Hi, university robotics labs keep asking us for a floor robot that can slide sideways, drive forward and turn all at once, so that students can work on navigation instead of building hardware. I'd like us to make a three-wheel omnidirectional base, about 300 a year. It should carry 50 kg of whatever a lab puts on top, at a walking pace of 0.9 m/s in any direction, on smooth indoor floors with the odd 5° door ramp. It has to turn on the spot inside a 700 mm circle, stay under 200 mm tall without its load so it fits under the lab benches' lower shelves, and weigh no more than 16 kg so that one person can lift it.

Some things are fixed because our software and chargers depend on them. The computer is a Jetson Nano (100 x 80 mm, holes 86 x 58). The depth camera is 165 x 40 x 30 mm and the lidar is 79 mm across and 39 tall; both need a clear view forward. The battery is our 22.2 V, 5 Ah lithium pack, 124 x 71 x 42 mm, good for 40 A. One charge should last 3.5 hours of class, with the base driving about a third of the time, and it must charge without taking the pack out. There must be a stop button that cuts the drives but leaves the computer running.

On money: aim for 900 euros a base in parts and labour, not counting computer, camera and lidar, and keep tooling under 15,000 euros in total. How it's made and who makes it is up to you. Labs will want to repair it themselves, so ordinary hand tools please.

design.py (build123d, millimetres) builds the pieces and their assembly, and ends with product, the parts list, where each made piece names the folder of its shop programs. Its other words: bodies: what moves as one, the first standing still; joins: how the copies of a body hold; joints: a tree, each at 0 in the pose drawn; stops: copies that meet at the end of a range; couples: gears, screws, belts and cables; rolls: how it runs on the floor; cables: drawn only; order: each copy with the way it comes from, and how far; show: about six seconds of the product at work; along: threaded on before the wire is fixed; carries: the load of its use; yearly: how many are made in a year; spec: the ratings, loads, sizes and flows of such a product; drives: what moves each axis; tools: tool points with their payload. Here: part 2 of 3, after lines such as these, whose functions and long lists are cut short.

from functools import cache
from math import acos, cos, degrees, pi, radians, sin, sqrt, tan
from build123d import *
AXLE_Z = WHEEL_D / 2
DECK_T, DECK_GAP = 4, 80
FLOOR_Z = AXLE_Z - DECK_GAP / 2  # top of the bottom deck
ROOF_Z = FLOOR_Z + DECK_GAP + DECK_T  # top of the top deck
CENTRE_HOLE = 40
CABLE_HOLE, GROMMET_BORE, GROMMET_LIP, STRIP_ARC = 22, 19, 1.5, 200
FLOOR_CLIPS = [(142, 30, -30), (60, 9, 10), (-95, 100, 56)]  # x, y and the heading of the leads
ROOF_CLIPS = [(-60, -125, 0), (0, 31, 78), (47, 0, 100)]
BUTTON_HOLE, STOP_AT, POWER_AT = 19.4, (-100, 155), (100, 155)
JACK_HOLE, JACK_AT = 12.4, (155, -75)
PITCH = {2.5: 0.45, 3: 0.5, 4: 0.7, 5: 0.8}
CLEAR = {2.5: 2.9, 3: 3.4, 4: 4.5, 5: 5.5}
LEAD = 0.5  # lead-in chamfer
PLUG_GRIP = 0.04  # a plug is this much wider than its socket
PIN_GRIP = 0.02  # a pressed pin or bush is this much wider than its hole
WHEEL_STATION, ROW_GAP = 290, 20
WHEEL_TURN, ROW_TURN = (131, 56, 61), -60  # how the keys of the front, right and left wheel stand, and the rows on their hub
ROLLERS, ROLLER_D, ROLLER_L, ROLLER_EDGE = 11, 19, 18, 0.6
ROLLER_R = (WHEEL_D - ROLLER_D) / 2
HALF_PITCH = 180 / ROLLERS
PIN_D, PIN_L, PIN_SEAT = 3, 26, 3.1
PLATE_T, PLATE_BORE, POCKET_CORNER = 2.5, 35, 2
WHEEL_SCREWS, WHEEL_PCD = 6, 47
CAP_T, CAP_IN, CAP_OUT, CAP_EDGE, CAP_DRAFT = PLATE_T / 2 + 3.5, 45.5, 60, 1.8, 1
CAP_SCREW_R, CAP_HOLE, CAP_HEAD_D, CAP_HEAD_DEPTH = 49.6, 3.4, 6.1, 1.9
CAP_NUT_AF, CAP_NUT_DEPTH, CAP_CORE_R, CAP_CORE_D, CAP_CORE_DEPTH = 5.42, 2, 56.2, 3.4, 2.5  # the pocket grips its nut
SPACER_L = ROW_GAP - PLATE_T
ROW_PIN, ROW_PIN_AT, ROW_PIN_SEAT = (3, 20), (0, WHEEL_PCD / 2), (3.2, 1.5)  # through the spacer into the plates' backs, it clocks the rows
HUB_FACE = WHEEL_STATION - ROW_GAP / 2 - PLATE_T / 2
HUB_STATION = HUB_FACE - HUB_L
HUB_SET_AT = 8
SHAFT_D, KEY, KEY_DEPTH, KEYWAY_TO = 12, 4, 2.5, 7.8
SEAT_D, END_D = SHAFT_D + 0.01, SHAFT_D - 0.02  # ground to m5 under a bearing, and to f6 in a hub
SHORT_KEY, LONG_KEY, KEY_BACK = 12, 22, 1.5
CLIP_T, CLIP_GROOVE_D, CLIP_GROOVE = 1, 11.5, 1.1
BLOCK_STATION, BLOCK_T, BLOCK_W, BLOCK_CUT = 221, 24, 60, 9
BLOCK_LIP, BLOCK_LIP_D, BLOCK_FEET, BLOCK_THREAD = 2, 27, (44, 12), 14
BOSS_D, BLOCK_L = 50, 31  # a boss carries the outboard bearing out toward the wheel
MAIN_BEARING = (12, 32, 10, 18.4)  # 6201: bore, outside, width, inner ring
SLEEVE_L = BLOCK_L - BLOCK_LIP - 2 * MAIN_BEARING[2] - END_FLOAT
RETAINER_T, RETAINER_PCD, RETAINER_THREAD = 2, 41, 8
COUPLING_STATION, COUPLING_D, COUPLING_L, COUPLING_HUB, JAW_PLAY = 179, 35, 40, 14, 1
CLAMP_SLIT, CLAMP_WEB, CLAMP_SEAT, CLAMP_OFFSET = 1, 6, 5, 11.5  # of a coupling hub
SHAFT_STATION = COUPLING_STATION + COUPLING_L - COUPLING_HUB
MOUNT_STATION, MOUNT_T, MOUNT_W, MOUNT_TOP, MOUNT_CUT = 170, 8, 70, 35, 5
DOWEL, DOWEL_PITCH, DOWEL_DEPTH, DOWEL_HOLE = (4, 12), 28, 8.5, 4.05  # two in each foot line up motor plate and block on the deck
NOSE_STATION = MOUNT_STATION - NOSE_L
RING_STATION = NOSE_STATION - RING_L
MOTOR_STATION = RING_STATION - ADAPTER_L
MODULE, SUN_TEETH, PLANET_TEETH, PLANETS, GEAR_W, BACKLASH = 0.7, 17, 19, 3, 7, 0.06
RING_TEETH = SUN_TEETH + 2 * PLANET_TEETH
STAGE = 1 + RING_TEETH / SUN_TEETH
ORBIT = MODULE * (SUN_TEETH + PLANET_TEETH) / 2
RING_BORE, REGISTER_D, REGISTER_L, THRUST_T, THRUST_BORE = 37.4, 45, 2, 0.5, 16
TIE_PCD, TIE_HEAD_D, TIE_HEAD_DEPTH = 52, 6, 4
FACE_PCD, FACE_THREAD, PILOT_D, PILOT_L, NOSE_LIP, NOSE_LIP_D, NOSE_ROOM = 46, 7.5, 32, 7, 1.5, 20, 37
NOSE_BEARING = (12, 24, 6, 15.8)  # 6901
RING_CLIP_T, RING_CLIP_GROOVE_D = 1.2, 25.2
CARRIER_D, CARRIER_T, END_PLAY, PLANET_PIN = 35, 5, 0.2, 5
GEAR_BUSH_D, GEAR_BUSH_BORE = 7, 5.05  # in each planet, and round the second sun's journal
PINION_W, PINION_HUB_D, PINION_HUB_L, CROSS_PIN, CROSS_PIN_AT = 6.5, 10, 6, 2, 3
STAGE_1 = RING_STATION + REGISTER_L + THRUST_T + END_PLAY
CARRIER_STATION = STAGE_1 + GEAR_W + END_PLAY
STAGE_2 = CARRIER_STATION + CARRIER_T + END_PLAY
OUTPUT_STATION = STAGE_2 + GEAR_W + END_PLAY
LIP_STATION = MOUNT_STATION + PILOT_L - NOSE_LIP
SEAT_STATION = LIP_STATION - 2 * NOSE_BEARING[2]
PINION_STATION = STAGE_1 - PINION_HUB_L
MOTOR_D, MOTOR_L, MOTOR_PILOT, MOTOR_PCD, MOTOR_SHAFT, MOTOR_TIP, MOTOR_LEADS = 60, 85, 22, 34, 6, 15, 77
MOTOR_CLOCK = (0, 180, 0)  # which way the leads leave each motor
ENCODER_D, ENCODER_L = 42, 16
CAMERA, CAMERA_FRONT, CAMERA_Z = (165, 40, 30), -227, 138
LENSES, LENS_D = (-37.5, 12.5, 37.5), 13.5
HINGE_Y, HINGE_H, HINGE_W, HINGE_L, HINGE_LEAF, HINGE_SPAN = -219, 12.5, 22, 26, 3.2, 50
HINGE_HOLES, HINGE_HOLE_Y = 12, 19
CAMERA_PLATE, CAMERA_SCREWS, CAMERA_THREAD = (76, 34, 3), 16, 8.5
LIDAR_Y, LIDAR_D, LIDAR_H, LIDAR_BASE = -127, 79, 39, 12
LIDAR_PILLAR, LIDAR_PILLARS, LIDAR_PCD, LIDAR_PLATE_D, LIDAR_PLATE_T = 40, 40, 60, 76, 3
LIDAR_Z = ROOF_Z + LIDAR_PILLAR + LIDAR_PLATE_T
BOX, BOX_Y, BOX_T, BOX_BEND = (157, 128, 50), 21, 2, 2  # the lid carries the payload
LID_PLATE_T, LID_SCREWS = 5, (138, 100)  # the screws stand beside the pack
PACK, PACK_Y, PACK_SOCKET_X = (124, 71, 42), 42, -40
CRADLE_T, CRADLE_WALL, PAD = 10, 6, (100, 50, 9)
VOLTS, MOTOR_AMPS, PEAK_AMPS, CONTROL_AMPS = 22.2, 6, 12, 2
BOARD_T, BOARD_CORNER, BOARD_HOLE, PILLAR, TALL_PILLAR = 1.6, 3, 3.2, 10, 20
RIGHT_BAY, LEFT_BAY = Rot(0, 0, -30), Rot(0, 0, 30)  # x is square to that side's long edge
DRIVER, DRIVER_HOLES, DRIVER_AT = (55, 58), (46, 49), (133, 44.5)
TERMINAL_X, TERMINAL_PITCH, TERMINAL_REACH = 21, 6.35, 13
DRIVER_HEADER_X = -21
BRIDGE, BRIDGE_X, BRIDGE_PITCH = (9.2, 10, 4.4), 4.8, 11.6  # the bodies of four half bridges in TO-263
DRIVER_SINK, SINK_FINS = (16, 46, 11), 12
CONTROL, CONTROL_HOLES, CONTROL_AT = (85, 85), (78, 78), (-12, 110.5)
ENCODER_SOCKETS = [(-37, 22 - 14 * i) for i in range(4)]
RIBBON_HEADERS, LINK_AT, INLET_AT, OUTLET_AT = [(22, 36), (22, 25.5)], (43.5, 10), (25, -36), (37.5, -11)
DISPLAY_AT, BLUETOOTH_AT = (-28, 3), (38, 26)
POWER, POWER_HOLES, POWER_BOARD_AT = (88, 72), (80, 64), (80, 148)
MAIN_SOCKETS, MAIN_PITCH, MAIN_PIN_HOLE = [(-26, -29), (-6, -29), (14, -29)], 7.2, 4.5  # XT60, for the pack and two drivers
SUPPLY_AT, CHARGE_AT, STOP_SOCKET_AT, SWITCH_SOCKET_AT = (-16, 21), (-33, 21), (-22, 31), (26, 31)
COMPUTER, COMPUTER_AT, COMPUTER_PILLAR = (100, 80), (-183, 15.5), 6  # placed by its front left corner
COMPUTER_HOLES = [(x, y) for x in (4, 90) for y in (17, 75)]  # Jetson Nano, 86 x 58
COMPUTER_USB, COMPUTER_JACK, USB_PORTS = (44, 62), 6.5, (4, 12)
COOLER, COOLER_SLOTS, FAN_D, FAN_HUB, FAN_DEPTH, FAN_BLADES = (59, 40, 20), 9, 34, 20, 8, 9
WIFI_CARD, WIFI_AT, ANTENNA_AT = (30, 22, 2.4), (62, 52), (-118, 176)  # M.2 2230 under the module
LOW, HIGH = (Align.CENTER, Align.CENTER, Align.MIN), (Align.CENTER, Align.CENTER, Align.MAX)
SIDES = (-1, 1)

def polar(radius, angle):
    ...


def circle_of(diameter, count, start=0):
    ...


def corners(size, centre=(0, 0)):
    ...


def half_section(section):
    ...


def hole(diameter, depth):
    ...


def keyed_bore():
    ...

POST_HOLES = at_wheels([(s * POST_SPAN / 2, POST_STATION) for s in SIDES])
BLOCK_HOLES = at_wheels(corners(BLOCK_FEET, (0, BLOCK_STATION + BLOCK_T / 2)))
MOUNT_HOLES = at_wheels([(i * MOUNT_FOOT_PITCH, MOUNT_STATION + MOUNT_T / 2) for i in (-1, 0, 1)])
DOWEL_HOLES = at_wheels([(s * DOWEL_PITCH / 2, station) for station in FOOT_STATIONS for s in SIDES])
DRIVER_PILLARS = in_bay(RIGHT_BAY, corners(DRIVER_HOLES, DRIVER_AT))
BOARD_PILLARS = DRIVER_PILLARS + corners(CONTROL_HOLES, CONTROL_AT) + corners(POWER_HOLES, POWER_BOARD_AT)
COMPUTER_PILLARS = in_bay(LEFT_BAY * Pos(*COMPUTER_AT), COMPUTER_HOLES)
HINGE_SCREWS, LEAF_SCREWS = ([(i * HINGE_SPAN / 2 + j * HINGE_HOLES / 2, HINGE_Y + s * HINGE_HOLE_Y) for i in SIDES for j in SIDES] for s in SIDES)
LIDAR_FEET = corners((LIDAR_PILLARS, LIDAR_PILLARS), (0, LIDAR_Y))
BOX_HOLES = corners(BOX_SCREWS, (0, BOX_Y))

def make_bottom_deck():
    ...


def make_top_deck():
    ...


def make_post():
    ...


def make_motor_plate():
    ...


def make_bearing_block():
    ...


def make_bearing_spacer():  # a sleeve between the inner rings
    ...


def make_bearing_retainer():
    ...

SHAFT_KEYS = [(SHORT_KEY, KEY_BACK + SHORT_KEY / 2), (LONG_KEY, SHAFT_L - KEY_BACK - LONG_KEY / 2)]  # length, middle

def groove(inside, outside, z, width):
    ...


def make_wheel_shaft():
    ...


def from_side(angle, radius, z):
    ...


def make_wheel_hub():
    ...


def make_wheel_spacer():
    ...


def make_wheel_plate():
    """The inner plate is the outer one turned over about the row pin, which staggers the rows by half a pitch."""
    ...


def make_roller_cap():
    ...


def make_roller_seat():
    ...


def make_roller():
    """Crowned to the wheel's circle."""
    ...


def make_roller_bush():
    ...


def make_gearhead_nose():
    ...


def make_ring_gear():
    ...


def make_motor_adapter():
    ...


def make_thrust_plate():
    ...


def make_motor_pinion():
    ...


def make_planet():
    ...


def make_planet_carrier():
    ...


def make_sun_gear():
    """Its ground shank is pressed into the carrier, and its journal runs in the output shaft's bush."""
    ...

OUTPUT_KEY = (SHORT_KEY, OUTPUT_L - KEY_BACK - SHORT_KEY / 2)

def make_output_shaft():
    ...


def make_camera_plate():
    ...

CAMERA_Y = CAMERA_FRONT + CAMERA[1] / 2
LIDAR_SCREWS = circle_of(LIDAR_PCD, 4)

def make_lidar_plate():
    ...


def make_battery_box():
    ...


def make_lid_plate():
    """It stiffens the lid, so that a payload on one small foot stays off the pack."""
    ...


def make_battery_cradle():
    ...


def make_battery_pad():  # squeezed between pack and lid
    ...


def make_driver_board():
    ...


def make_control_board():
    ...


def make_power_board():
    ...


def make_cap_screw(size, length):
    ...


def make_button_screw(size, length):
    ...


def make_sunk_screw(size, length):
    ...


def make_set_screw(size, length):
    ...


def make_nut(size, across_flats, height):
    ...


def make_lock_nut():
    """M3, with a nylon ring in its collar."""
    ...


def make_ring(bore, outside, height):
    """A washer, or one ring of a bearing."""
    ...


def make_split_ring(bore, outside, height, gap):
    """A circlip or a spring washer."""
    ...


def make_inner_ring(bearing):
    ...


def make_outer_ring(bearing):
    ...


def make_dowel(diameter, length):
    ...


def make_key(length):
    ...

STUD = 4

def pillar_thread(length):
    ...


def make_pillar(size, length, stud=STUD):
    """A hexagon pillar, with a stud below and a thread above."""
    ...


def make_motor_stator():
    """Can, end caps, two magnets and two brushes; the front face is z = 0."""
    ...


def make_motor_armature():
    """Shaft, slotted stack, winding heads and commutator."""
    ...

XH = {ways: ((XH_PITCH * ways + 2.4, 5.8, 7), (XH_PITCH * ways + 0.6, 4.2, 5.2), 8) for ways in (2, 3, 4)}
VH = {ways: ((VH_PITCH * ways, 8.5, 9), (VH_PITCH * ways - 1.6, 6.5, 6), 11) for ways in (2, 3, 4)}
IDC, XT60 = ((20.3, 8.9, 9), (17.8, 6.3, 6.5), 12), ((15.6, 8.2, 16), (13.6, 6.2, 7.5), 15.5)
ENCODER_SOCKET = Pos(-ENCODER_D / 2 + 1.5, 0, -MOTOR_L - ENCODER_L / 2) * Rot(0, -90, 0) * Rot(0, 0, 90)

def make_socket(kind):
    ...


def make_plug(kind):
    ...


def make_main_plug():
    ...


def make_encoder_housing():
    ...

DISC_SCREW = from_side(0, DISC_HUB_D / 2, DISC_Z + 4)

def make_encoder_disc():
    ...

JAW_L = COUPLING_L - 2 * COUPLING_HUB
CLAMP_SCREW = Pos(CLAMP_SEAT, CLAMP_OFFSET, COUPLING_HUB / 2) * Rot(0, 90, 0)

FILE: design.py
def sectors(count, start, span):
    with BuildSketch() as sketch:
        with PolarLocations(0, count, start):
            Polygon((0, 0), polar(COUPLING_D, -span / 2), polar(COUPLING_D, span / 2), align=None)
        Circle(COUPLING_D / 2, mode=Mode.INTERSECT)
        Circle(8, mode=Mode.SUBTRACT)
    return sketch.sketch


@cache
def make_coupling_hub():
    """Keyed, and slit: a screw across the slit clamps it on its shaft."""
    with BuildPart() as hub:
        revolve(half_section([(SHAFT_D, 0, LEAD), (COUPLING_D, 0, LEAD), (COUPLING_D, COUPLING_HUB), (SHAFT_D, COUPLING_HUB)]), Axis.Z)
        extrude(Plane.XY.offset(COUPLING_HUB) * sectors(2, 45, 60), JAW_L - JAW_PLAY, dir=(0, 0, 1))
        extrude(keyed_bore(), COUPLING_HUB, mode=Mode.SUBTRACT)
        with Locations((0, CLAMP_WEB - COUPLING_D / 2)):
            Box(CLAMP_SLIT, COUPLING_D, COUPLING_HUB, align=(Align.CENTER, Align.MIN, Align.MIN), mode=Mode.SUBTRACT)
        with Locations(CLAMP_SCREW):
            Cylinder(3.75, COUPLING_D / 2, align=LOW, mode=Mode.SUBTRACT)
            hole(CLEAR[4], CLAMP_SEAT)
            hole(4, COUPLING_D)
    return hub.part


@cache
def make_coupling_spider():
    with BuildPart() as spider:
        with BuildSketch():
            add(sectors(4, 0, 30))
            Circle(8)
            Circle(4, mode=Mode.SUBTRACT)
        extrude(amount=JAW_L / 2 - JAW_PLAY, both=True)
    return spider.part


# ---------------------------------------------------------------- Bought sensors, computer, supply and switches

FRONT = Plane.XZ.offset(CAMERA[1] / 2)
SLEEVE = 5  # round a sensor's lead, where it leaves at the back
CAMERA_OUTLET = Pos(Y=CAMERA[1] / 2 + SLEEVE) * Rot(-90, 0, 0)
LIDAR_OUTLET = Pos(0, LIDAR_D / 2 + SLEEVE, LIDAR_BASE / 2) * Rot(-90, 0, 0)


@cache
def make_camera():
    width, depth, height = CAMERA
    with BuildPart() as camera:
        with BuildSketch(Plane.XZ):
            SlotOverall(width, height)
        extrude(amount=depth / 2, both=True)
        fillet(camera.edges().filter_by(Plane.XZ), 1)
        with BuildSketch(FRONT):
            SlotOverall(width - 5, height - 4)
        with BuildSketch(FRONT.offset(-2)):
            SlotOverall(width - 10, height - 9)
        loft(mode=Mode.SUBTRACT)
        with Locations(FRONT.offset(-2)):
            with Locations(*[(x, 0) for x in LENSES]):
                hole(LENS_D, 2)
            with Locations((-24.5, 4.7), (-24.5, -4.7)):
                hole(3.4, 2)
        with BuildSketch(FRONT.offset(-2)):
            with Locations((-61, 0), (61, 0)):
                SlotOverall(3, 1.2, rotation=90)  # microphones
        extrude(amount=-2, mode=Mode.SUBTRACT)
        with Locations(*[Pos(s * CAMERA_SCREWS / 2, 0, -height / 2) * Rot(180, 0, 0) for s in SIDES]):
            hole(3, CAMERA_THREAD)
        with Locations(CAMERA_OUTLET):
            Cylinder(3.5, SLEEVE, align=HIGH)
    return camera.part


@cache
def make_camera_lens():
    with BuildPart() as lens:
        revolve(half_section([(0, 0), (LENS_D, 0), (LENS_D, 1.6), (LENS_D - 1.2, 1.6), (6, 0.6), (5, 0.6), (3, 1.2), (0, 1.3)]), Axis.Z)
    return lens.part


def hinge_leaf(knuckles, bore, screw_hole):
    """A leaf under its knuckles, about the hinge's axis."""
    with BuildPart() as leaf:
        with Locations((0, 0, -HINGE_H / 2)):
            Box(HINGE_W, HINGE_L, HINGE_LEAF, align=(Align.CENTER, Align.MIN, Align.MIN))
        with Locations(Rot(0, 90, 0)):
            Cylinder(HINGE_H / 2 + 0.2, HINGE_W, mode=Mode.SUBTRACT)
        for x, width in knuckles:
            with Locations(Pos(X=x) * Rot(0, 90, 0)):
                Cylinder(HINGE_H / 2 - 0.5, width)
            with Locations((x, 0, -HINGE_H / 2)):
                Box(width, HINGE_H, HINGE_LEAF, align=(Align.CENTER, Align.MIN, Align.MIN))
        with Locations(Rot(0, 90, 0)):
            Cylinder(2.5, HINGE_W, mode=Mode.SUBTRACT if bore else Mode.ADD)
        with Locations(*[(s * HINGE_HOLES / 2, HINGE_HOLE_Y) for s in SIDES]):
            Hole(screw_hole / 2)
    return leaf.part


@cache
def make_hinge_base():
    return hinge_leaf([(s * (HINGE_W / 2 - 3), 6) for s in SIDES], False, CLEAR[3])


@cache
def make_hinge_leaf():
    return hinge_leaf([(0, HINGE_W - 12.2)], True, 3)


@cache
def make_lidar_base():
    with BuildPart() as base:
        revolve(half_section([(0, 0), (LIDAR_D, 0, LEAD), (LIDAR_D, LIDAR_BASE, 0.4), (8, LIDAR_BASE), (8, LIDAR_BASE + 10), (0, LIDAR_BASE + 10)]), Axis.Z)
        with Locations(*[Pos(x, y) * Rot(180, 0, 0) for x, y in LIDAR_SCREWS]):
            hole(3, 7)
        with Locations(LIDAR_OUTLET):
            Cylinder(3.5, SLEEVE + 1, align=HIGH)
    return base.part


@cache
def make_lidar_hood():
    """Black, but clear to infrared."""
    with BuildPart() as hood:
        revolve(half_section([(LIDAR_D - 4, LIDAR_BASE), (LIDAR_D, LIDAR_BASE, 0.4), (LIDAR_D, LIDAR_H), (0, LIDAR_H), (0, LIDAR_H - 2),
                              (LIDAR_D - 4, LIDAR_H - 2, 2)]), Axis.Z)
        fillet(hood.edges().sort_by(Axis.Z)[-1], 3)
        with Locations((0, 0, LIDAR_H)):
            hole(3, 0.5)
    return hood.part


@cache
def make_lidar_rotor():
    with BuildPart() as rotor:
        with Locations((0, 0, LIDAR_BASE + 0.2)):
            Cylinder(LIDAR_D / 2 - 5, 5, align=LOW)
            Box(44, 30, 20, align=LOW)
            Cylinder(4.03, 10, align=LOW, mode=Mode.SUBTRACT)
        with Locations(*[Pos(s * 10, -15, LIDAR_BASE + 15) * Rot(90, 0, 0) for s in SIDES]):
            Cylinder(6, 10, align=LOW)  # laser and receiver
    return rotor.part


CORNER = (Align.MIN, Align.MIN, Align.MIN)
MOUTH = (Align.CENTER, Align.MIN, Align.MIN)


@cache
def make_computer_board():
    """Carrier board with its module, pin header and supply socket; its top is z = 0."""
    with BuildPart() as board:
        with BuildSketch():
            RectangleRounded(*COMPUTER, 3, align=(Align.MIN, Align.MIN))
            with Locations(*COMPUTER_HOLES):
                Circle(1.4, mode=Mode.SUBTRACT)
        extrude(amount=-BOARD_T)
        for place, size in (((11, 25, 0), (73, 8, 9)), ((12.5, 33, 5), (70, 45, 3)), ((12.5, 73, 0), (70, 5, 5)), ((94, 20, 0), (5, 51, 8.5)), ((2, 0, 0), (9, 13, 11))):
            with Locations(place):
                Box(*size, align=CORNER)
        with Locations(Pos(COMPUTER_JACK, 0, 6.5) * Rot(90, 0, 0)):
            hole(5.5, 9)
    return board.part


@cache
def make_computer_heat_sink():
    """Fins under a cover, open at both ends, and a fan sunk into them; the fan is drawn fast."""
    length, width, height = COOLER
    pitch = (width - 1) / COOLER_SLOTS
    with BuildPart() as sink:
        Box(*COOLER, align=CORNER)
        with Locations(*[(0, 1 + pitch * i, 5) for i in range(COOLER_SLOTS)]):
            Box(length, pitch - 1, height - 6, align=CORNER, mode=Mode.SUBTRACT)
        with Locations((length / 2, width / 2, height)):
            hole(FAN_D, FAN_DEPTH)
        with BuildSketch(Plane.XY.offset(height - FAN_DEPTH)):
            with Locations((length / 2, width / 2)):
                Circle(FAN_HUB / 2)
                with PolarLocations((FAN_D + FAN_HUB) / 4 - 1, FAN_BLADES):
                    Rectangle((FAN_D - FAN_HUB) / 2 + 1, 0.8, rotation=35)
        extrude(amount=FAN_DEPTH - 0.5)
    return sink.part


@cache
def make_wifi_card():
    with BuildPart() as card:
        Box(*WIFI_CARD, align=LOW)
    return card.part


ANTENNA_OUTLET = from_side(0, 10 + SLEEVE, 2)


@cache
def make_antenna():  # a stub on a self-adhesive foot
    with BuildPart() as antenna:
        revolve(half_section([(0, 0), (20, 0), (20, 6, 2), (9, 6), (7, 48, 1.5), (0, 48)]), Axis.Z)
        with Locations(ANTENNA_OUTLET):
            Cylinder(1.5, SLEEVE + 1, align=HIGH)
    return antenna.part


USB_MOUTH, USB_TONGUE, USB_TONGUE_AT = (12, 4.5, 9), (11, 1.8, 8), 0.7  # USB type A: width, height and depth


@cache
def make_usb_socket():
    """Two type A sockets, one above the other; the mouths are at y = 0."""
    with BuildPart() as shell:
        Box(14.4, 17, 16, align=MOUTH)
        with Locations(*[Pos(Z=z) * Rot(90, 0, 0) for z in USB_PORTS]):
            Box(*USB_MOUTH, align=HIGH, mode=Mode.SUBTRACT)
            with Locations((0, USB_TONGUE_AT, -USB_MOUTH[2])):
                Box(*USB_TONGUE, align=LOW)
    return shell.part


@cache
def make_video_socket():
    with BuildPart() as shell:
        Box(18, 17, 17, align=MOUTH)
        with Locations(*[Pos(Z=z) * Rot(90, 0, 0) for z in (4.5, 12.5)]):
            Box(15.5, 5, 9, align=HIGH, mode=Mode.SUBTRACT)
            with Locations((0, 0, -1)):
                Box(12, 1.4, 8, align=HIGH)
    return shell.part


@cache
def make_network_socket():
    with BuildPart() as shell:
        Box(15, 21, 13.5, align=MOUTH)
        with Locations((0, 0, 3)):
            Box(11.8, 14, 8, align=MOUTH, mode=Mode.SUBTRACT)
    return shell.part


@cache
def make_film_socket():
    with BuildPart() as shell:
        Box(5, 21, 5, align=LOW)
        with Locations((0, 0, 5)):
            Box(1, 17, 3, align=HIGH, mode=Mode.SUBTRACT)
    return shell.part


USB_GRIP = 22


@cache
def make_usb_plug():
    """It points to -z; z = 0 is the socket's mouth."""
    with BuildPart() as housing:
        Box(USB_MOUTH[0] + PLUG_GRIP, *USB_MOUTH[1:], align=HIGH)
        with Locations((0, USB_TONGUE_AT, -USB_MOUTH[2])):
            Box(*[size + 0.2 for size in USB_TONGUE], align=LOW, mode=Mode.SUBTRACT)
        with BuildSketch():
            RectangleRounded(15, 7.4, 2)
        extrude(amount=USB_GRIP - 5)
        Cylinder(3, USB_GRIP, align=LOW)
    return housing.part


BARREL_GRIP = (7, 22)  # the lead leaves sideways: how far out, and how far along


@cache
def make_barrel_plug():
    with BuildPart() as housing:
        Cylinder((5.5 + PLUG_GRIP) / 2, 9, align=HIGH)
        Cylinder(5, 12, align=LOW)
        with Locations(Pos(Z=BARREL_GRIP[0]) * Rot(0, 90, 0)):
            Cone(4.5, 3, BARREL_GRIP[1], align=LOW)
    return housing.part


T_PLUG = (13, 8, 14)


@cache
def make_battery():
    """The pack, with the T socket through which it is both drawn on and charged."""
    with BuildPart() as pack:
        with BuildSketch():
            RectangleRounded(PACK[0], PACK[1], 3)
        extrude(amount=PACK[2])
        with Locations(Plane.XZ.offset(PACK[1] / 2)):
            with Locations((PACK_SOCKET_X, PACK[2] / 2)):
                Box(T_PLUG[0], T_PLUG[1], 6, align=HIGH, mode=Mode.SUBTRACT)
    return pack.part


@cache
def make_battery_plug():
    with BuildPart() as housing:
        with Locations((0, 0, -6)):
            Box(T_PLUG[0] + PLUG_GRIP, *T_PLUG[1:], align=LOW)
    return housing.part


BUTTON_THREAD, BUTTON_DEPTH, BUTTON_TRAVEL = 19, 30, 2


@cache
def make_button_body(height):
    """A 19 mm panel switch; the panel's face is z = 0."""
    with BuildPart() as body:
        revolve(half_section([(0, -BUTTON_DEPTH), (15, -BUTTON_DEPTH), (15, -18), (BUTTON_THREAD, -18), (BUTTON_THREAD, 0), (22, 0), (22, height, 0.8),
                              (15, height), (15, height - 8), (0, height - 8)]), Axis.Z)
    return body.part


STOP_NECK, POWER_NECK = 12, 2


@cache
def make_stop_knob():
    foot, rim = STOP_NECK - 8 + BUTTON_TRAVEL, STOP_NECK + 3
    with BuildPart() as knob:
        with BuildSketch(Plane.XZ):
            with BuildLine():
                Polyline((0, rim + 8), (0, foot), (7.45, foot), (7.45, rim), (16, rim), (16, rim + 4))
                ThreePointArc((16, rim + 4), (10, rim + 6.8), (0, rim + 8))
            make_face()
        revolve(axis=Axis.Z)
    return knob.part


@cache
def make_power_key():
    with BuildPart() as key:
        revolve(half_section([(0, POWER_NECK - 8 + BUTTON_TRAVEL), (14.9, POWER_NECK - 8 + BUTTON_TRAVEL), (14.9, POWER_NECK, 0.3), (0, POWER_NECK)]), Axis.Z)
    return key.part


JACK_THREAD, JACK_DEPTH, DUST_CAP_T = 12, 22, 1.2


@cache
def make_charging_socket():
    with BuildPart() as jack:
        revolve(half_section([(0, -JACK_DEPTH), (5, -JACK_DEPTH), (10, -11), (JACK_THREAD, -11), (JACK_THREAD, 0), (14, 0), (14, 1.5, 0.5),
                              (5.6, 1.5), (5.6, -8), (2, -8), (2, 0), (0, 0)]), Axis.Z)
    return jack.part


@cache
def make_dust_cap():
    """A ring under the socket's flange, a strap, and the stopper, which stands open."""
    reach, rise = 15, 7
    with BuildPart() as cap:
        add(make_ring(JACK_THREAD, 17, DUST_CAP_T))
        with BuildSketch(Plane.XZ):
            Polygon((-7.3, 0), (-7.3, DUST_CAP_T), (-10.5, rise + DUST_CAP_T), (-12, rise + DUST_CAP_T), (-12, rise), (-8.6, 0), align=None)
        extrude(amount=2, both=True)
        with Locations((-reach, 0, rise)):
            Cylinder(5, DUST_CAP_T, align=LOW)
            Cylinder(2.7, 5, align=LOW)
    return cap.part


@cache
def make_grommet():
    lip = CABLE_HOLE + 2 * GROMMET_LIP
    with BuildPart() as grommet:
        revolve(half_section([(GROMMET_BORE, -GROMMET_LIP, 1), (lip, -GROMMET_LIP, 1), (lip, DECK_T + GROMMET_LIP, 1), (GROMMET_BORE, DECK_T + GROMMET_LIP, 1)]), Axis.Z)
        revolve(groove(CABLE_HOLE, lip + 1, 0, DECK_T), Axis.Z, mode=Mode.SUBTRACT)
    return grommet.part


@cache
def make_edge_strip():
    """It lines the front of the centre hole; the pack covers the rest."""
    inside, outside = CENTRE_HOLE - 2 * GROMMET_LIP, CENTRE_HOLE + 3 * GROMMET_LIP
    with BuildPart() as strip:
        revolve(half_section([(inside, -1, 0.6), (outside, -1), (outside, 0), (CENTRE_HOLE, 0), (CENTRE_HOLE, DECK_T), (outside, DECK_T), (outside, DECK_T + 1),
                              (inside, DECK_T + 1, 0.6)]), Axis.Z, STRIP_ARC)
    return strip.part


@cache
def make_cable_clip():
    """A self-adhesive foot, and a finger over the leads, which run along y."""
    half, height, wall = 10, 7.5, 1.2
    with BuildPart() as clip:
        with BuildSketch(Plane.XZ):
            Polygon((-half - 12, 0), (-half, 0), (-half, height), (half, height), (half, 1.5), (half + wall, 1.5), (half + wall, height + wall),
                    (-half - wall, height + wall), (-half - wall, wall), (-half - 12, wall), align=None)
        extrude(amount=5, both=True)
    return clip.part


WIRE_Z, WIRE_DEPTH = 5, 5  # a terminal's wire holes
TERMINAL_W, TERMINAL_H, TERMINAL_MOUTH, TONGUE = 6 * TERMINAL_PITCH + 1, 13, 3, (6, 6 * TERMINAL_PITCH - 1, 7)


@cache
def make_driver_terminal():
    """The header of a pluggable terminal, with its pins along y; the plug enters from +x."""
    with BuildPart() as header:
        with BuildSketch(Plane.XZ):
            Polygon((-6, 0), (TERMINAL_MOUTH, 0), (TERMINAL_MOUTH, TERMINAL_H), (-2, TERMINAL_H), (-6, TERMINAL_H - 4), align=None)
        extrude(amount=TERMINAL_W / 2, both=True)
        with Locations((TERMINAL_MOUTH - TONGUE[0] / 2, 0, WIRE_Z)):
            Box(*TONGUE, mode=Mode.SUBTRACT)
    return header.part


@cache
def make_terminal_plug():
    """Its tongue lies off centre in height, so it goes in one way up only."""
    length = TERMINAL_REACH - TERMINAL_MOUTH
    with BuildPart() as housing:
        with Locations((TERMINAL_MOUTH + length / 2, 0, 0.3)):
            Box(length, TERMINAL_W, TERMINAL_H - 0.3, align=LOW)
        with Locations((TERMINAL_MOUTH - TONGUE[0] / 2, 0, WIRE_Z)):
            Box(TONGUE[0], TONGUE[1] + PLUG_GRIP, TONGUE[2])
        with GridLocations(0, TERMINAL_PITCH, 1, 6):
            with Locations(from_side(0, TERMINAL_REACH, WIRE_Z)):
                hole(4.2, WIRE_DEPTH)
            with Locations((TERMINAL_MOUTH + length / 2, 0, TERMINAL_H)):
                hole(4, 3)
        with Locations((TERMINAL_REACH, 0, TERMINAL_H)), GridLocations(0, TERMINAL_PITCH, 1, 5):
            Box(2, 1, TERMINAL_H, align=HIGH, mode=Mode.SUBTRACT)  # grooves between the poles
    return housing.part


@cache
def make_bridge_chip():
    """Body, tab and a row of leads, which point to -x."""
    length, width, _ = BRIDGE
    with BuildPart() as chip:
        Box(*BRIDGE, align=LOW)
        Box(length / 2 + 1, width, 1.3, align=(Align.MIN, Align.CENTER, Align.MIN))
        with GridLocations(0, 1.27, 1, 7):
            Box(length / 2 + 4.8, 0.6, 0.5, align=(Align.MAX, Align.CENTER, Align.MIN))
    return chip.part


@cache
def make_driver_heat_sink():
    width, length, height = DRIVER_SINK
    pitch = (length - 1.2) / (SINK_FINS - 1)
    with BuildPart() as sink:
        Box(*DRIVER_SINK, align=LOW)
        with Locations((0, 0, height)), GridLocations(0, pitch, 1, SINK_FINS - 1):
            Box(width, pitch - 1.2, height - 2, align=HIGH, mode=Mode.SUBTRACT)
    return sink.part


@cache
def make_bluetooth_module():
    """It stands upright on its four-pin header."""
    with BuildPart() as module:
        Box(2.5, 10.2, 11, align=LOW)
        with Locations((0, 0, 11)):
            Box(2.5, 15.5, 27, align=LOW)
    return module.part


@cache
def make_display():
    """A 0.96 inch module on its four-pin header."""
    with BuildPart() as display:
        Box(2.5, 10.2, 11, align=LOW)
        with Locations((12, 0, 11)):
            Box(27.5, 27.5, 1.2, align=LOW)
            Box(19, 26.5, 2.8, align=LOW)
    return display.part


# ---------------------------------------------------------------- Where the copies stand

OVER = Rot(0, 180, 0)
AXLES = [Rot(0, 0, 120 * k) * Pos(Z=AXLE_Z) * Rot(90, 0, 0) for k in range(3)]  # z runs outward, y up


def on_axles(station, ratio=0):
    """A place on each axle, turned as a part that makes so many turns for one of the wheel."""
    return [axle * Pos(Z=station) * Rot(0, 0, ratio * turn) for axle, turn in zip(AXLES, WHEEL_TURN)]


def each(frames, places):
    return [frame * place for frame in frames for place in places]


def spots(points, z=0, turn=Location()):
    return [Pos(x, y, z) * turn for x, y in points]


def planets(station, ratio):
    """Each planet has rolled in the ring to where its pin stands."""
    return [axle * Pos(*polar(ORBIT, angle), station) * Rot(0, 0, angle * (1 - RING_TEETH / PLANET_TEETH))
            for axle, turn in zip(AXLES, WHEEL_TURN) for angle in (ratio * turn + 360 * i / PLANETS for i in range(PLANETS))]


ROWS = each(on_axles(WHEEL_STATION, 1), [Rot(0, 0, ROW_TURN) * row for row in (Pos(Z=ROW_GAP / 2), Pos(Z=-ROW_GAP / 2) * OVER)])
ROLLER_AXES = each(ROWS, [Rot(0, 0, 2 * HALF_PITCH * i) * Pos(X=ROLLER_R) * Rot(90, 0, 0) for i in range(ROLLERS)])
TEETH = each(ROWS, [Rot(0, 0, HALF_PITCH * (2 * i + 1)) for i in range(ROLLERS)])
MOTORS = [place * Rot(0, 0, clock) for place, clock in zip(on_axles(MOTOR_STATION), MOTOR_CLOCK)]
COUPLING_HUBS = each(on_axles(COUPLING_STATION, 1), [Location(), Pos(Z=COUPLING_L) * Rot(180, 0, 0)])
SPACERS = each(on_axles(HUB_FACE + PLATE_T, 1), [Rot(0, 0, ROW_TURN)])
PLANET_PLACES = planets(STAGE_1, STAGE) + planets(STAGE_2, 1)
KEY_TOP = SHAFT_D / 2 - KEY_DEPTH + KEY
UNDER_FLOOR, UNDER_ROOF, BOARD_Z = FLOOR_Z - DECK_T, ROOF_Z - DECK_T, FLOOR_Z + PILLAR
POST_TOPS = spots(POST_HOLES, ROOF_Z)
ON_BOARD = Pos(Z=BOARD_T)
DRIVERS = [RIGHT_BAY * Pos(*DRIVER_AT, BOARD_Z + level * (BOARD_T + TALL_PILLAR)) * ON_BOARD for level in (0, 1)]  # the boards' top faces
CONTROLLER = Pos(*CONTROL_AT, BOARD_Z) * Rot(0, 0, 90) * ON_BOARD
DISTRIBUTOR = Pos(*POWER_BOARD_AT, BOARD_Z) * ON_BOARD
JETSON = LEFT_BAY * Pos(*COMPUTER_AT, FLOOR_Z + COMPUTER_PILLAR) * ON_BOARD
BATTERY = Pos(0, PACK_Y, ROOF_Z)
EYE = Pos(0, CAMERA_Y, CAMERA_Z)
HINGES = spots([(s * HINGE_SPAN / 2, HINGE_Y) for s in SIDES], ROOF_Z + HINGE_H / 2)
QUARTER, FACING = Rot(0, 0, 90), Rot(90, 0, 0)
HEADERS = each(DRIVERS, [Pos(DRIVER_HEADER_X, 0) * QUARTER]) + each([CONTROLLER], spots(RIBBON_HEADERS))
XH_SOCKETS = each([CONTROLLER], spots(ENCODER_SOCKETS, 0, QUARTER))
LINK_SOCKET = CONTROLLER * Pos(*LINK_AT) * QUARTER
BRIDGE_PLACES = [(BRIDGE_X, (i - 1.5) * BRIDGE_PITCH) for i in range(4)]
LOWER_PORT, UPPER_PORT = [Pos(Z=z) * FACING for z in USB_PORTS]
JETSON_USB = each([JETSON], spots([(x, 0) for x in COMPUTER_USB]))
XT60_SOCKETS = each([DISTRIBUTOR], spots(MAIN_SOCKETS))

at = {
    "Bottom deck": [Pos(Z=UNDER_FLOOR)],
    "Top deck": [Pos(Z=UNDER_ROOF)],
    "Post": [Pos(x, y, FLOOR_Z) * Rot(0, 0, 120 * (i // 2)) for i, (x, y) in enumerate(POST_HOLES)],
    "Post washer": POST_TOPS,
    "Spring washer": each(POST_TOPS, [Pos(Z=1)]),
    "Post screw": each(POST_TOPS, [Pos(Z=2.2)]),
    "Floor screw": spots(POST_HOLES, UNDER_FLOOR, OVER),
    "Motor plate": on_axles(MOUNT_STATION),
    "Plate screw": spots(MOUNT_HOLES, UNDER_FLOOR, OVER),
    "Bearing block": on_axles(BLOCK_STATION),
    "Block screw": spots(BLOCK_HOLES, UNDER_FLOOR, OVER),
    "Foot dowel": spots(DOWEL_HOLES, FLOOR_Z + DOWEL_DEPTH - DOWEL[1]),
    "Wheel bearing outer": each(on_axles(BLOCK_STATION + BLOCK_LIP), [Location(), Pos(Z=MAIN_BEARING[2] + SLEEVE_L)]),
    "Bearing spacer": on_axles(BLOCK_STATION + BLOCK_LIP + MAIN_BEARING[2]),
    "Bearing retainer": on_axles(BLOCK_STATION + BLOCK_L),
    "Retainer screw": each(on_axles(BLOCK_STATION + BLOCK_L + RETAINER_T), spots(circle_of(RETAINER_PCD, 4, 45))),
    "Wheel shaft": on_axles(SHAFT_STATION, 1),
    "Shaft circlip": on_axles(LIP_STATION, 1) + on_axles(BLOCK_STATION + BLOCK_LIP - CLIP_T, 1),
    "Short key": on_axles(OUTPUT_STATION + OUTPUT_KEY[1], 1) + on_axles(SHAFT_STATION + SHAFT_KEYS[0][1], 1),
    "Long key": on_axles(SHAFT_STATION + SHAFT_KEYS[1][1], 1),
    "Coupling hub": COUPLING_HUBS,
    "Coupling spider": on_axles(COUPLING_STATION + COUPLING_L / 2, 1),
    "Coupling screw": each(COUPLING_HUBS, [CLAMP_SCREW]),
    "Wheel hub": on_axles(HUB_STATION, 1),
    "Hub set screw": each(on_axles(HUB_STATION, 1), [from_side(0, KEY_TOP + 6, HUB_SET_AT), from_side(90, END_D / 2 + 6, HUB_SET_AT)]),
    "Wheel spacer": SPACERS,
    "Row pin": each(SPACERS, [Pos(*ROW_PIN_AT, (SPACER_L - ROW_PIN[1]) / 2)]),
    "Wheel plate": ROWS,
    "Wheel screw": each(on_axles(HUB_FACE + ROW_GAP + PLATE_T, 1), spots(circle_of(WHEEL_PCD, WHEEL_SCREWS))),
    "Roller": ROLLER_AXES,
    "Roller pin": each(ROLLER_AXES, [Pos(Z=-PIN_L / 2)]),
    "Roller cap": TEETH,
    "Roller seat": each(TEETH, [Rot(180, 0, 0)]),
    "Cap screw": each(TEETH, [Pos(CAP_SCREW_R, 0, CAP_T - CAP_HEAD_DEPTH)]),
    "Cap nut": each(TEETH, [Rot(180, 0, 0) * Pos(CAP_SCREW_R, 0, CAP_T - CAP_NUT_DEPTH)]),
    "Gearhead nose": on_axles(NOSE_STATION),
    "Face screw": each(on_axles(MOUNT_STATION + MOUNT_T), spots(circle_of(FACE_PCD, 4, 45))),
    "Nose bearing outer": each(on_axles(SEAT_STATION), [Location(), Pos(Z=NOSE_BEARING[2])]),
    "Bore circlip": on_axles(SEAT_STATION - RING_CLIP_T),
    "Output shaft": on_axles(OUTPUT_STATION, 1),
    "Ring gear": on_axles(RING_STATION),
    "Tie screw": each(on_axles(MOUNT_STATION - TIE_HEAD_DEPTH), spots(circle_of(TIE_PCD, 4))),
    "Planet": PLANET_PLACES,
    "Gear bush": PLANET_PLACES + on_axles(OUTPUT_STATION, 1),
    "Planet pin": each(on_axles(STAGE_1 + END_PLAY, STAGE) + on_axles(STAGE_2 + END_PLAY, 1), spots(circle_of(2 * ORBIT, PLANETS))),
    "Planet carrier": on_axles(CARRIER_STATION, STAGE),
    "Thrust plate": on_axles(RING_STATION + REGISTER_L),
    "Motor adapter": on_axles(MOTOR_STATION),
    "Motor screw": each(on_axles(RING_STATION + REGISTER_L), spots(circle_of(MOTOR_PCD, 4, 45))),
    "Motor pinion": on_axles(PINION_STATION, STAGE ** 2),
    "Pinion pin": each(on_axles(PINION_STATION, STAGE ** 2), [from_side(0, -PINION_HUB_D / 2, CROSS_PIN_AT)]),
    "Motor stator": MOTORS,
    "Motor armature": on_axles(MOTOR_STATION, STAGE ** 2),
    "Disc set screw": each(on_axles(MOTOR_STATION, STAGE ** 2), [DISC_SCREW]),
    "Encoder screw": each(MOTORS, spots(circle_of(MOTOR_PCD, 2, 90), -MOTOR_L - ENCODER_L, OVER)),
    "Camera": [EYE],
    "Camera lens": each([EYE], [Pos(x, 4 - CAMERA[1] / 2) * FACING for x in LENSES]),
    "Camera plate": [Pos(0, CAMERA_Y, ROOF_Z + HINGE_H)],
    "Camera screw": spots([(s * CAMERA_SCREWS / 2, CAMERA_Y) for s in SIDES], ROOF_Z + HINGE_H, OVER),
    "Hinge base": each(HINGES, [Rot(0, 0, 180)]),
    "Hinge leaf": each(HINGES, [OVER]),
    "Leaf screw": spots(LEAF_SCREWS, ROOF_Z + HINGE_H + CAMERA_PLATE[2]),
    "Hinge washer": spots(HINGE_SCREWS, ROOF_Z + HINGE_LEAF),
    "Hinge screw": spots(HINGE_SCREWS, ROOF_Z + HINGE_LEAF + 0.8),
    "Lidar base": [Pos(0, LIDAR_Y, LIDAR_Z)],
    "Lidar plate": [Pos(0, LIDAR_Y, ROOF_Z + LIDAR_PILLAR)],
    "Lidar pillar": spots(LIDAR_FEET, ROOF_Z + LIDAR_PILLAR, OVER),
    "Lidar screw": each([Pos(0, LIDAR_Y)], spots(LIDAR_SCREWS, ROOF_Z + LIDAR_PILLAR, OVER)),
    "Pillar screw": spots(LIDAR_FEET, UNDER_ROOF, OVER),
    "Grommet": [Pos(0, LIDAR_Y, UNDER_ROOF)],
    "Edge strip": [Pos(Z=UNDER_ROOF) * Rot(0, 0, 270 - STRIP_ARC / 2)],
    "Cable clip": [Pos(x, y, z) * Rot(0, 0, heading - 90) * turn
                   for clips, z, turn in ((FLOOR_CLIPS, FLOOR_Z, Location()), (ROOF_CLIPS, UNDER_ROOF, OVER)) for x, y, heading in clips],
    "Battery": [BATTERY],
    "Battery plug": [BATTERY * Pos(PACK_SOCKET_X, -PACK[1] / 2, PACK[2] / 2) * FACING],
    "Battery box": [Pos(0, BOX_Y, ROOF_Z)],
    "Lid plate": [Pos(0, BOX_Y, ROOF_Z + BOX[2])],
    "Lid screw": spots(corners(LID_SCREWS, (0, BOX_Y)), ROOF_Z + BOX[2] - BOX_T, OVER),

    "Battery pad": [BATTERY * Pos(Z=BOX[2] - BOX_T - PAD[2])],
    "Box screw": spots(BOX_HOLES, ROOF_Z + BOX_T),
    "Stop button": [Pos(*STOP_AT, ROOF_Z)],
    "Power button": [Pos(*POWER_AT, ROOF_Z)],
    "Button nut": spots([STOP_AT, POWER_AT], UNDER_ROOF, OVER),
    "Charging socket": [Pos(*JACK_AT, ROOF_Z + DUST_CAP_T)],
    "Dust cap": [Pos(*JACK_AT, ROOF_Z) * Rot(0, 0, -35)],
    "Socket nut": [Pos(*JACK_AT, UNDER_ROOF) * OVER],
    "Board pillar": spots(BOARD_PILLARS, FLOOR_Z),
    "Tall pillar": spots(DRIVER_PILLARS, BOARD_Z + BOARD_T),
    "Board screw": spots(DRIVER_PILLARS, BOARD_Z + TALL_PILLAR + 2 * BOARD_T) + spots(BOARD_PILLARS[4:], BOARD_Z + BOARD_T),
    "Driver board": each(DRIVERS, [ON_BOARD.inverse()]),
    "Driver terminal": each(DRIVERS, [Pos(TERMINAL_X, 0)]),
    "Bridge chip": each(DRIVERS, spots(BRIDGE_PLACES)),
    "Driver heat sink": each(DRIVERS, [Pos(BRIDGE_X, 0, BRIDGE[2])]),
    "Control board": [CONTROLLER * ON_BOARD.inverse()],
    "Display": [CONTROLLER * Pos(*DISPLAY_AT)],
    "Bluetooth module": [CONTROLLER * Pos(*BLUETOOTH_AT)],
    "Power board": [DISTRIBUTOR * ON_BOARD.inverse()],
    "Pack socket": XT60_SOCKETS[:1],
    "Feed socket": XT60_SOCKETS[1:],
    "Ribbon header": HEADERS,
    "Encoder socket": XH_SOCKETS,
    "Encoder plug": each(MOTORS, [ENCODER_SOCKET]) + [XH_SOCKETS[i] for i in (0, 3, 1)],
    "Supply socket": [DISTRIBUTOR * Pos(*SUPPLY_AT), CONTROLLER * Pos(*INLET_AT)],
    "Charge header": [DISTRIBUTOR * Pos(*CHARGE_AT)],
    "Stop socket": [DISTRIBUTOR * Pos(*STOP_SOCKET_AT)],
    "Switch socket": [DISTRIBUTOR * Pos(*SWITCH_SOCKET_AT)],
    "Outlet socket": [CONTROLLER * Pos(*OUTLET_AT) * Rot(0, 0, -90)],
    "USB socket": [LINK_SOCKET],
    "Computer pillar": spots(COMPUTER_PILLARS, FLOOR_Z),
    "Computer screw": each([JETSON], spots(COMPUTER_HOLES)),
    "Computer board": [JETSON],
    "Computer heat sink": [JETSON * Pos(18, 35, 8)],
    "Computer USB": JETSON_USB,
    "Computer video": [JETSON * Pos(23, 0)],
    "Computer network": [JETSON * Pos(78.5, 0)],
    "Computer film socket": each([JETSON], spots([(3.5, 34), (3.5, 58)])),
    "Computer Wi-Fi card": [JETSON * Pos(*WIFI_AT)],
    "Antenna": [Pos(*ANTENNA_AT, FLOOR_Z) * Rot(0, 0, -45)],
    "Link plug": [JETSON_USB[0] * LOWER_PORT, LINK_SOCKET * LOWER_PORT],
    "USB plug": [JETSON_USB[1] * UPPER_PORT, JETSON_USB[1] * LOWER_PORT],
    "Barrel plug": [JETSON * Pos(COMPUTER_JACK, 0, 6.5) * FACING * Rot(0, 0, -20)],
}
SOCKET_OF = {"Ribbon plug": "Ribbon header", "Supply plug": "Supply socket", "Charge plug": "Charge header", "Stop plug": "Stop socket", "Switch plug": "Switch socket",
             "Outlet plug": "Outlet socket", "Terminal plug": "Driver terminal", "Pack plug": "Pack socket", "Feed plug": "Feed socket"}
for piece, same_as in {"Wheel bearing inner": "Wheel bearing outer", "Nose bearing inner": "Nose bearing outer", "Roller bush": "Roller", "Sun gear": "Planet carrier",
                       "Encoder housing": "Motor stator", "Encoder disc": "Motor armature", "Lidar rotor": "Lidar base", "Lidar hood": "Lidar base",
                       "Battery cradle": "Battery box", "Stop knob": "Stop button", "Power key": "Power button", **SOCKET_OF}.items():
    at[piece] = at[same_as]


def placed(name, part):
    return [place * part for place in at[name]]


if __name__ == "__main__":
    assembly = Compound(children=[
        *placed("Bottom deck", make_bottom_deck()),  # Bottom deck
        *placed("Top deck", make_top_deck()),  # Top deck
        *placed("Post", make_post()),  # Post
        *placed("Post washer", make_ring(5.3, 10, 1)),  # Post washer
        *placed("Spring washer", make_split_ring(5.1, 9.2, 1.2, 0.6)),  # Spring washer
        *placed("Post screw", make_cap_screw(5, 16)),  # Post screw
        *placed("Floor screw", make_button_screw(5, 16)),  # Floor screw
        *placed("Motor plate", make_motor_plate()),  # Motor plate
        *placed("Plate screw", make_button_screw(4, 12)),  # Plate screw
        *placed("Bearing block", make_bearing_block()),  # Bearing block
        *placed("Block screw", make_button_screw(5, 16)),  # Block screw
        *placed("Foot dowel", make_dowel(*DOWEL)),  # Foot dowel
        *placed("Wheel bearing outer", make_outer_ring(MAIN_BEARING)),  # Wheel bearing outer
        *placed("Wheel bearing inner", make_inner_ring(MAIN_BEARING)),  # Wheel bearing inner
        *placed("Bearing spacer", make_bearing_spacer()),  # Bearing spacer
        *placed("Bearing retainer", make_bearing_retainer()),  # Bearing retainer
        *placed("Retainer screw", make_cap_screw(3, 8)),  # Retainer screw
        *placed("Wheel shaft", make_wheel_shaft()),  # Wheel shaft
        *placed("Shaft circlip", make_split_ring(CLIP_GROOVE_D, 15.4, CLIP_T, 2)),  # Shaft circlip
        *placed("Short key", make_key(SHORT_KEY)),  # Short key
        *placed("Long key", make_key(LONG_KEY)),  # Long key
        *placed("Coupling hub", make_coupling_hub()),  # Coupling hub
        *placed("Coupling spider", make_coupling_spider()),  # Coupling spider
        *placed("Coupling screw", make_cap_screw(4, 14)),  # Coupling screw
        *placed("Wheel hub", make_wheel_hub()),  # Wheel hub
        *placed("Hub set screw", make_set_screw(5, 6)),  # Hub set screw
        *placed("Wheel spacer", make_wheel_spacer()),  # Wheel spacer
        *placed("Row pin", make_dowel(*ROW_PIN)),  # Row pin
        *placed("Wheel plate", make_wheel_plate()),  # Wheel plate
        *placed("Wheel screw", make_cap_screw(4, 30)),  # Wheel screw
        *placed("Roller", make_roller()),  # Roller
        *placed("Roller bush", make_roller_bush()),  # Roller bush
        *placed("Roller pin", make_dowel(PIN_D, PIN_L)),  # Roller pin
        *placed("Roller cap", make_roller_cap()),  # Roller cap
        *placed("Roller seat", make_roller_seat()),  # Roller seat
        *placed("Cap screw", make_cap_screw(3, 10)),  # Cap screw
        *placed("Cap nut", make_lock_nut()),  # Cap nut
        *placed("Gearhead nose", make_gearhead_nose()),  # Gearhead nose
        *placed("Face screw", make_cap_screw(4, 14)),  # Face screw
        *placed("Nose bearing outer", make_outer_ring(NOSE_BEARING)),  # Nose bearing outer
        *placed("Nose bearing inner", make_inner_ring(NOSE_BEARING)),  # Nose bearing inner
        *placed("Bore circlip", make_split_ring(20, RING_CLIP_GROOVE_D, RING_CLIP_T, 6)),  # Bore circlip
        *placed("Output shaft", make_output_shaft()),  # Output shaft
        *placed("Ring gear", make_ring_gear()),  # Ring gear
        *placed("Tie screw", make_cap_screw(3, 40)),  # Tie screw
        *placed("Planet", make_planet()),  # Planet
        *placed("Gear bush", make_ring(GEAR_BUSH_BORE, GEAR_BUSH_D + PIN_GRIP, GEAR_W)),  # Gear bush
        *placed("Planet pin", make_dowel(PLANET_PIN, GEAR_W + CARRIER_T)),  # Planet pin
        *placed("Planet carrier", make_planet_carrier()),  # Planet carrier
        *placed("Sun gear", make_sun_gear()),  # Sun gear
        *placed("Thrust plate", make_thrust_plate()),  # Thrust plate
        *placed("Motor adapter", make_motor_adapter()),  # Motor adapter
        *placed("Motor screw", make_sunk_screw(4, 14)),  # Motor screw
        *placed("Motor pinion", make_motor_pinion()),  # Motor pinion
        *placed("Pinion pin", make_dowel(CROSS_PIN, PINION_HUB_D)),  # Pinion pin
        *placed("Motor stator", make_motor_stator()),  # Motor stator
        *placed("Motor armature", make_motor_armature()),  # Motor armature
        *placed("Encoder housing", make_encoder_housing()),  # Encoder housing
        *placed("Encoder disc", make_encoder_disc()),  # Encoder disc
        *placed("Disc set screw", make_set_screw(3, 3)),  # Disc set screw
        *placed("Encoder screw", make_cap_screw(3, 20)),  # Encoder screw
        *placed("Camera", make_camera()),  # Camera
        *placed("Camera lens", make_camera_lens()),  # Camera lens
        *placed("Camera plate", make_camera_plate()),  # Camera plate
        *placed("Camera screw", make_cap_screw(3, 10)),  # Camera screw
        *placed("Hinge base", make_hinge_base()),  # Hinge base
        *placed("Hinge leaf", make_hinge_leaf()),  # Hinge leaf
        *placed("Leaf screw", make_sunk_screw(3, 6)),  # Leaf screw
        *placed("Hinge washer", make_split_ring(3.1, 6.2, 0.8, 0.4)),  # Hinge washer
        *placed("Hinge screw", make_cap_screw(3, 8)),  # Hinge screw
        *placed("Lidar base", make_lidar_base()),  # Lidar base
        *placed("Lidar hood", make_lidar_hood()),  # Lidar hood
        *placed("Lidar rotor", make_lidar_rotor()),  # Lidar rotor
        *placed("Lidar plate", make_lidar_plate()),  # Lidar plate
        *placed("Lidar pillar", make_pillar(3, LIDAR_PILLAR, LIDAR_PLATE_T)),  # Lidar pillar
        *placed("Lidar screw", make_cap_screw(3, 8)),  # Lidar screw
        *placed("Pillar screw", make_cap_screw(3, 10)),  # Pillar screw
        *placed("Grommet", make_grommet()),  # Grommet
        *placed("Edge strip", make_edge_strip()),  # Edge strip
        *placed("Cable clip", make_cable_clip()),  # Cable clip
        *placed("Battery", make_battery()),  # Battery
        *placed("Battery plug", make_battery_plug()),  # Battery plug
        *placed("Battery box", make_battery_box()),  # Battery box
        *placed("Battery cradle", make_battery_cradle()),  # Battery cradle
        *placed("Battery pad", make_battery_pad()),  # Battery pad
        *placed("Box screw", make_cap_screw(3, 6)),  # Box screw
        *placed("Lid plate", make_lid_plate()),  # Lid plate
        *placed("Lid screw", make_cap_screw(3, 6)),  # Lid screw
        *placed("Stop button", make_button_body(STOP_NECK)),  # Stop button
        *placed("Stop knob", make_stop_knob()),  # Stop knob
        *placed("Power button", make_button_body(POWER_NECK)),  # Power button
        *placed("Power key", make_power_key()),  # Power key
        *placed("Button nut", make_nut(BUTTON_THREAD, 22, 3)),  # Button nut
        *placed("Charging socket", make_charging_socket()),  # Charging socket
        *placed("Dust cap", make_dust_cap()),  # Dust cap
        *placed("Socket nut", make_nut(JACK_THREAD, 14, 3)),  # Socket nut
        *placed("Board pillar", make_pillar(3, PILLAR)),  # Board pillar
        *placed("Tall pillar", make_pillar(3, TALL_PILLAR, 6)),  # Tall pillar
        *placed("Board screw", make_cap_screw(3, 8)),  # Board screw
        *placed("Driver board", make_driver_board()),  # Driver board
        *placed("Driver terminal", make_driver_terminal()),  # Driver terminal
        *placed("Terminal plug", make_terminal_plug()),  # Terminal plug
        *placed("Bridge chip", make_bridge_chip()),  # Bridge chip
        *placed("Driver heat sink", make_driver_heat_sink()),  # Driver heat sink
        *placed("Control board", make_control_board()),  # Control board
        *placed("Display", make_display()),  # Display
        *placed("Bluetooth module", make_bluetooth_module()),  # Bluetooth module
        *placed("Power board", make_power_board()),  # Power board
        *placed("Pack socket", make_socket(XT60)),  # Pack socket
        *placed("Pack plug", make_main_plug()),  # Pack plug
        *placed("Feed socket", make_socket(XT60)),  # Feed socket
        *placed("Feed plug", make_main_plug()),  # Feed plug
        *placed("Ribbon header", make_socket(IDC)),  # Ribbon header
        *placed("Ribbon plug", make_plug(IDC)),  # Ribbon plug
        *placed("Encoder socket", make_socket(XH[4])),  # Encoder socket
        *placed("Encoder plug", make_plug(XH[4])),  # Encoder plug
        *placed("Supply socket", make_socket(VH[4])),  # Supply socket
        *placed("Supply plug", make_plug(VH[4])),  # Supply plug
        *placed("Charge header", make_socket(VH[3])),  # Charge header
        *placed("Charge plug", make_plug(VH[3])),  # Charge plug
        *placed("Outlet socket", make_socket(VH[2])),  # Outlet socket
        *placed("Outlet plug", make_plug(VH[2])),  # Outlet plug
        *placed("Stop socket", make_socket(XH[2])),  # Stop socket
        *placed("Stop plug", make_plug(XH[2])),  # Stop plug
        *placed("Switch socket", make_socket(XH[3])),  # Switch socket
        *placed("Switch plug", make_plug(XH[3])),  # Switch plug
        *placed("USB socket", make_usb_socket()),  # USB socket
        *placed("Computer pillar", make_pillar(2.5, COMPUTER_PILLAR)),  # Computer pillar
        *placed("Computer screw", make_cap_screw(2.5, 5)),  # Computer screw
        *placed("Computer board", make_computer_board()),  # Computer board
        *placed("Computer heat sink", make_computer_heat_sink()),  # Computer heat sink
        *placed("Computer USB", make_usb_socket()),  # Computer USB
        *placed("Computer video", make_video_socket()),  # Computer video
        *placed("Computer network", make_network_socket()),  # Computer network
        *placed("Computer film socket", make_film_socket()),  # Computer film socket
        *placed("Computer Wi-Fi card", make_wifi_card()),  # Computer Wi-Fi card
        *placed("Antenna", make_antenna()),  # Antenna
        *placed("Link plug", make_usb_plug()),  # Link plug
        *placed("USB plug", make_usb_plug()),  # USB plug
        *placed("Barrel plug", make_barrel_plug()),  # Barrel plug
    ])


# ---------------------------------------------------------------- The product

def named(piece, *numbers):
    """The copies of a piece with these numbers, counted from 0; all of them if none is given."""
    return [f"{piece}-{n + 1}" for n in numbers or range(len(at[piece]))]


def share(piece, k, of=3):
    """The copies of a piece that belong to wheel k, or to one of its rows or rollers."""
    count = len(at[piece]) // of
    return named(piece, *range(k * count, (k + 1) * count))


def one(piece, n=0):
    return f"{piece}-{n + 1}"


def point(place, x=0, y=0, z=0):
    return [round(v, 3) for v in (place * Pos(x, y, z)).position]


def way(place, x=0, y=0, z=1):
    return [round(v, 5) for v in (place * Pos(x, y, z)).position - place.position]


def made(folder, material, finish, **more):
    return {"folder": folder, "material": material, "finish": finish, **more}


def bought(name, finish, grams=None, **more):
    return {"bought": name, "finish": finish, **({"grams": grams} if grams else {}), **more}


def thread(size, start, end, male=False, pitch=None):
    return {"male": male, "d": size, "pitch": pitch or PITCH[size], "from": list(start), "to": list(end)}


def tapped(size, points, z0, z1):
    return [thread(size, (x, y, z0), (x, y, z1)) for x, y in points]


def pillar(material, finish, size, length, stud=STUD):
    return bought(f"hexagon pillar M{size} x {length} + {stud}, male and female, {material}", finish, material=material,
                  threads=[thread(size, (0, 0, 0), (0, 0, -stud), True), thread(size, (0, 0, length), (0, 0, length - pillar_thread(length)))])


ALLOY, SILVER, STEEL, BLACK = "aluminium 6061-T6", "aluminium", "stainless steel", "black plastic"
BLACK_ANODISED = "#1a1a1c anodised aluminium"
MOTOR = f"brushed DC motor 60 mm, 24 V 100 W, {MOTOR_AMPS} A, 0.34 N m at 3150 rpm"
ENCODER = "optical encoder 500 lines, two channels, 5 V"
COUPLING = "jaw coupling D35 L40, clamping hubs with keyed bores 12, 12 N m rated, 24 N m peak"
DEPTH_CAMERA = "depth camera, structured light, USB, 5 V 2.4 W"
HINGE = "torque hinge 0.3 N m"
LIDAR = "time-of-flight lidar 30 m, 12 Hz, with brushless scan motor, USB, 5 V 2 W"
JETSON_NANO = "Jetson Nano computer 4 GB with cooler and M.2 Wi-Fi card, 5 V 10 W"
STOP = "latching emergency stop switch 19 mm, normally closed, 24 V 5 A"
SWITCH = "latching push switch 19 mm, 24 V 5 A"
panel_thread = [thread(BUTTON_THREAD, (0, 0, 0), (0, 0, -18), True, 1)]
leaf_threads = tapped(3, [(s * HINGE_HOLES / 2, HINGE_HOLE_Y) for s in SIDES], -HINGE_H / 2, HINGE_LEAF - HINGE_H / 2)

pieces = {
    "Bottom deck": made("bottom_deck", ALLOY, SILVER),
    "Top deck": made("top_deck", ALLOY, SILVER),
    "Post": made("post", "aluminium 6063-T6", SILVER),
    "Motor plate": made("motor_plate", ALLOY, SILVER),
    "Bearing block": made("bearing_block", ALLOY, SILVER),
    "Bearing spacer": made("bearing_spacer", "stainless steel 303", STEEL),
    "Bearing retainer": made("bearing_retainer", "stainless steel 304", STEEL),
    "Wheel shaft": made("wheel_shaft", "alloy steel 42CrMo4", "blackened steel"),
    "Wheel hub": made("wheel_hub", ALLOY, "#8b8d92 anodised aluminium"),
    "Wheel spacer": made("wheel_spacer", ALLOY, SILVER),
    "Wheel plate": made("wheel_plate", "structural steel S355", "#8f8c88 brushed nickel"),
    "Roller": made("roller", "rubber NR", "black rubber"),
    "Roller bush": made("roller_bush", "brass C360", "brass"),
    "Roller cap": made("roller_cap", "PA6-GF30", BLACK),
    "Roller seat": made("roller_seat", "PA6-GF30", BLACK),
    "Gearhead nose": made("gearhead_nose", ALLOY, SILVER),
    "Ring gear": made("ring_gear", "alloy steel 42CrMo4", "zinc steel"),
    "Motor adapter": made("motor_adapter", ALLOY, SILVER),
    "Thrust plate": made("thrust_plate", "spring steel", "steel"),
    "Motor pinion": made("motor_pinion", "case-hardening steel 16MnCr5", "steel"),
    "Planet": made("planet", "case-hardening steel 16MnCr5", "steel"),
    "Planet carrier": made("planet_carrier", "alloy steel 42CrMo4", "steel"),
    "Sun gear": made("sun_gear", "case-hardening steel 16MnCr5", "steel"),
    "Output shaft": made("output_shaft", "alloy steel 42CrMo4", "steel"),
    "Camera plate": made("camera_plate", ALLOY, BLACK_ANODISED),
    "Lidar plate": made("lidar_plate", ALLOY, BLACK_ANODISED),
    "Battery box": made("battery_box", "aluminium 5052-H32", "black paint"),
    "Lid plate": made("lid_plate", ALLOY, BLACK_ANODISED),
    "Battery cradle": made("battery_cradle", "foam", "dark grey foam"),
    "Battery pad": made("battery_pad", "foam", "dark grey foam"),
    "Driver board": made("driver_board", "FR4", BLACK),
    "Control board": made("control_board", "FR4", "green plastic"),
    "Power board": made("power_board", "FR4", "green plastic"),
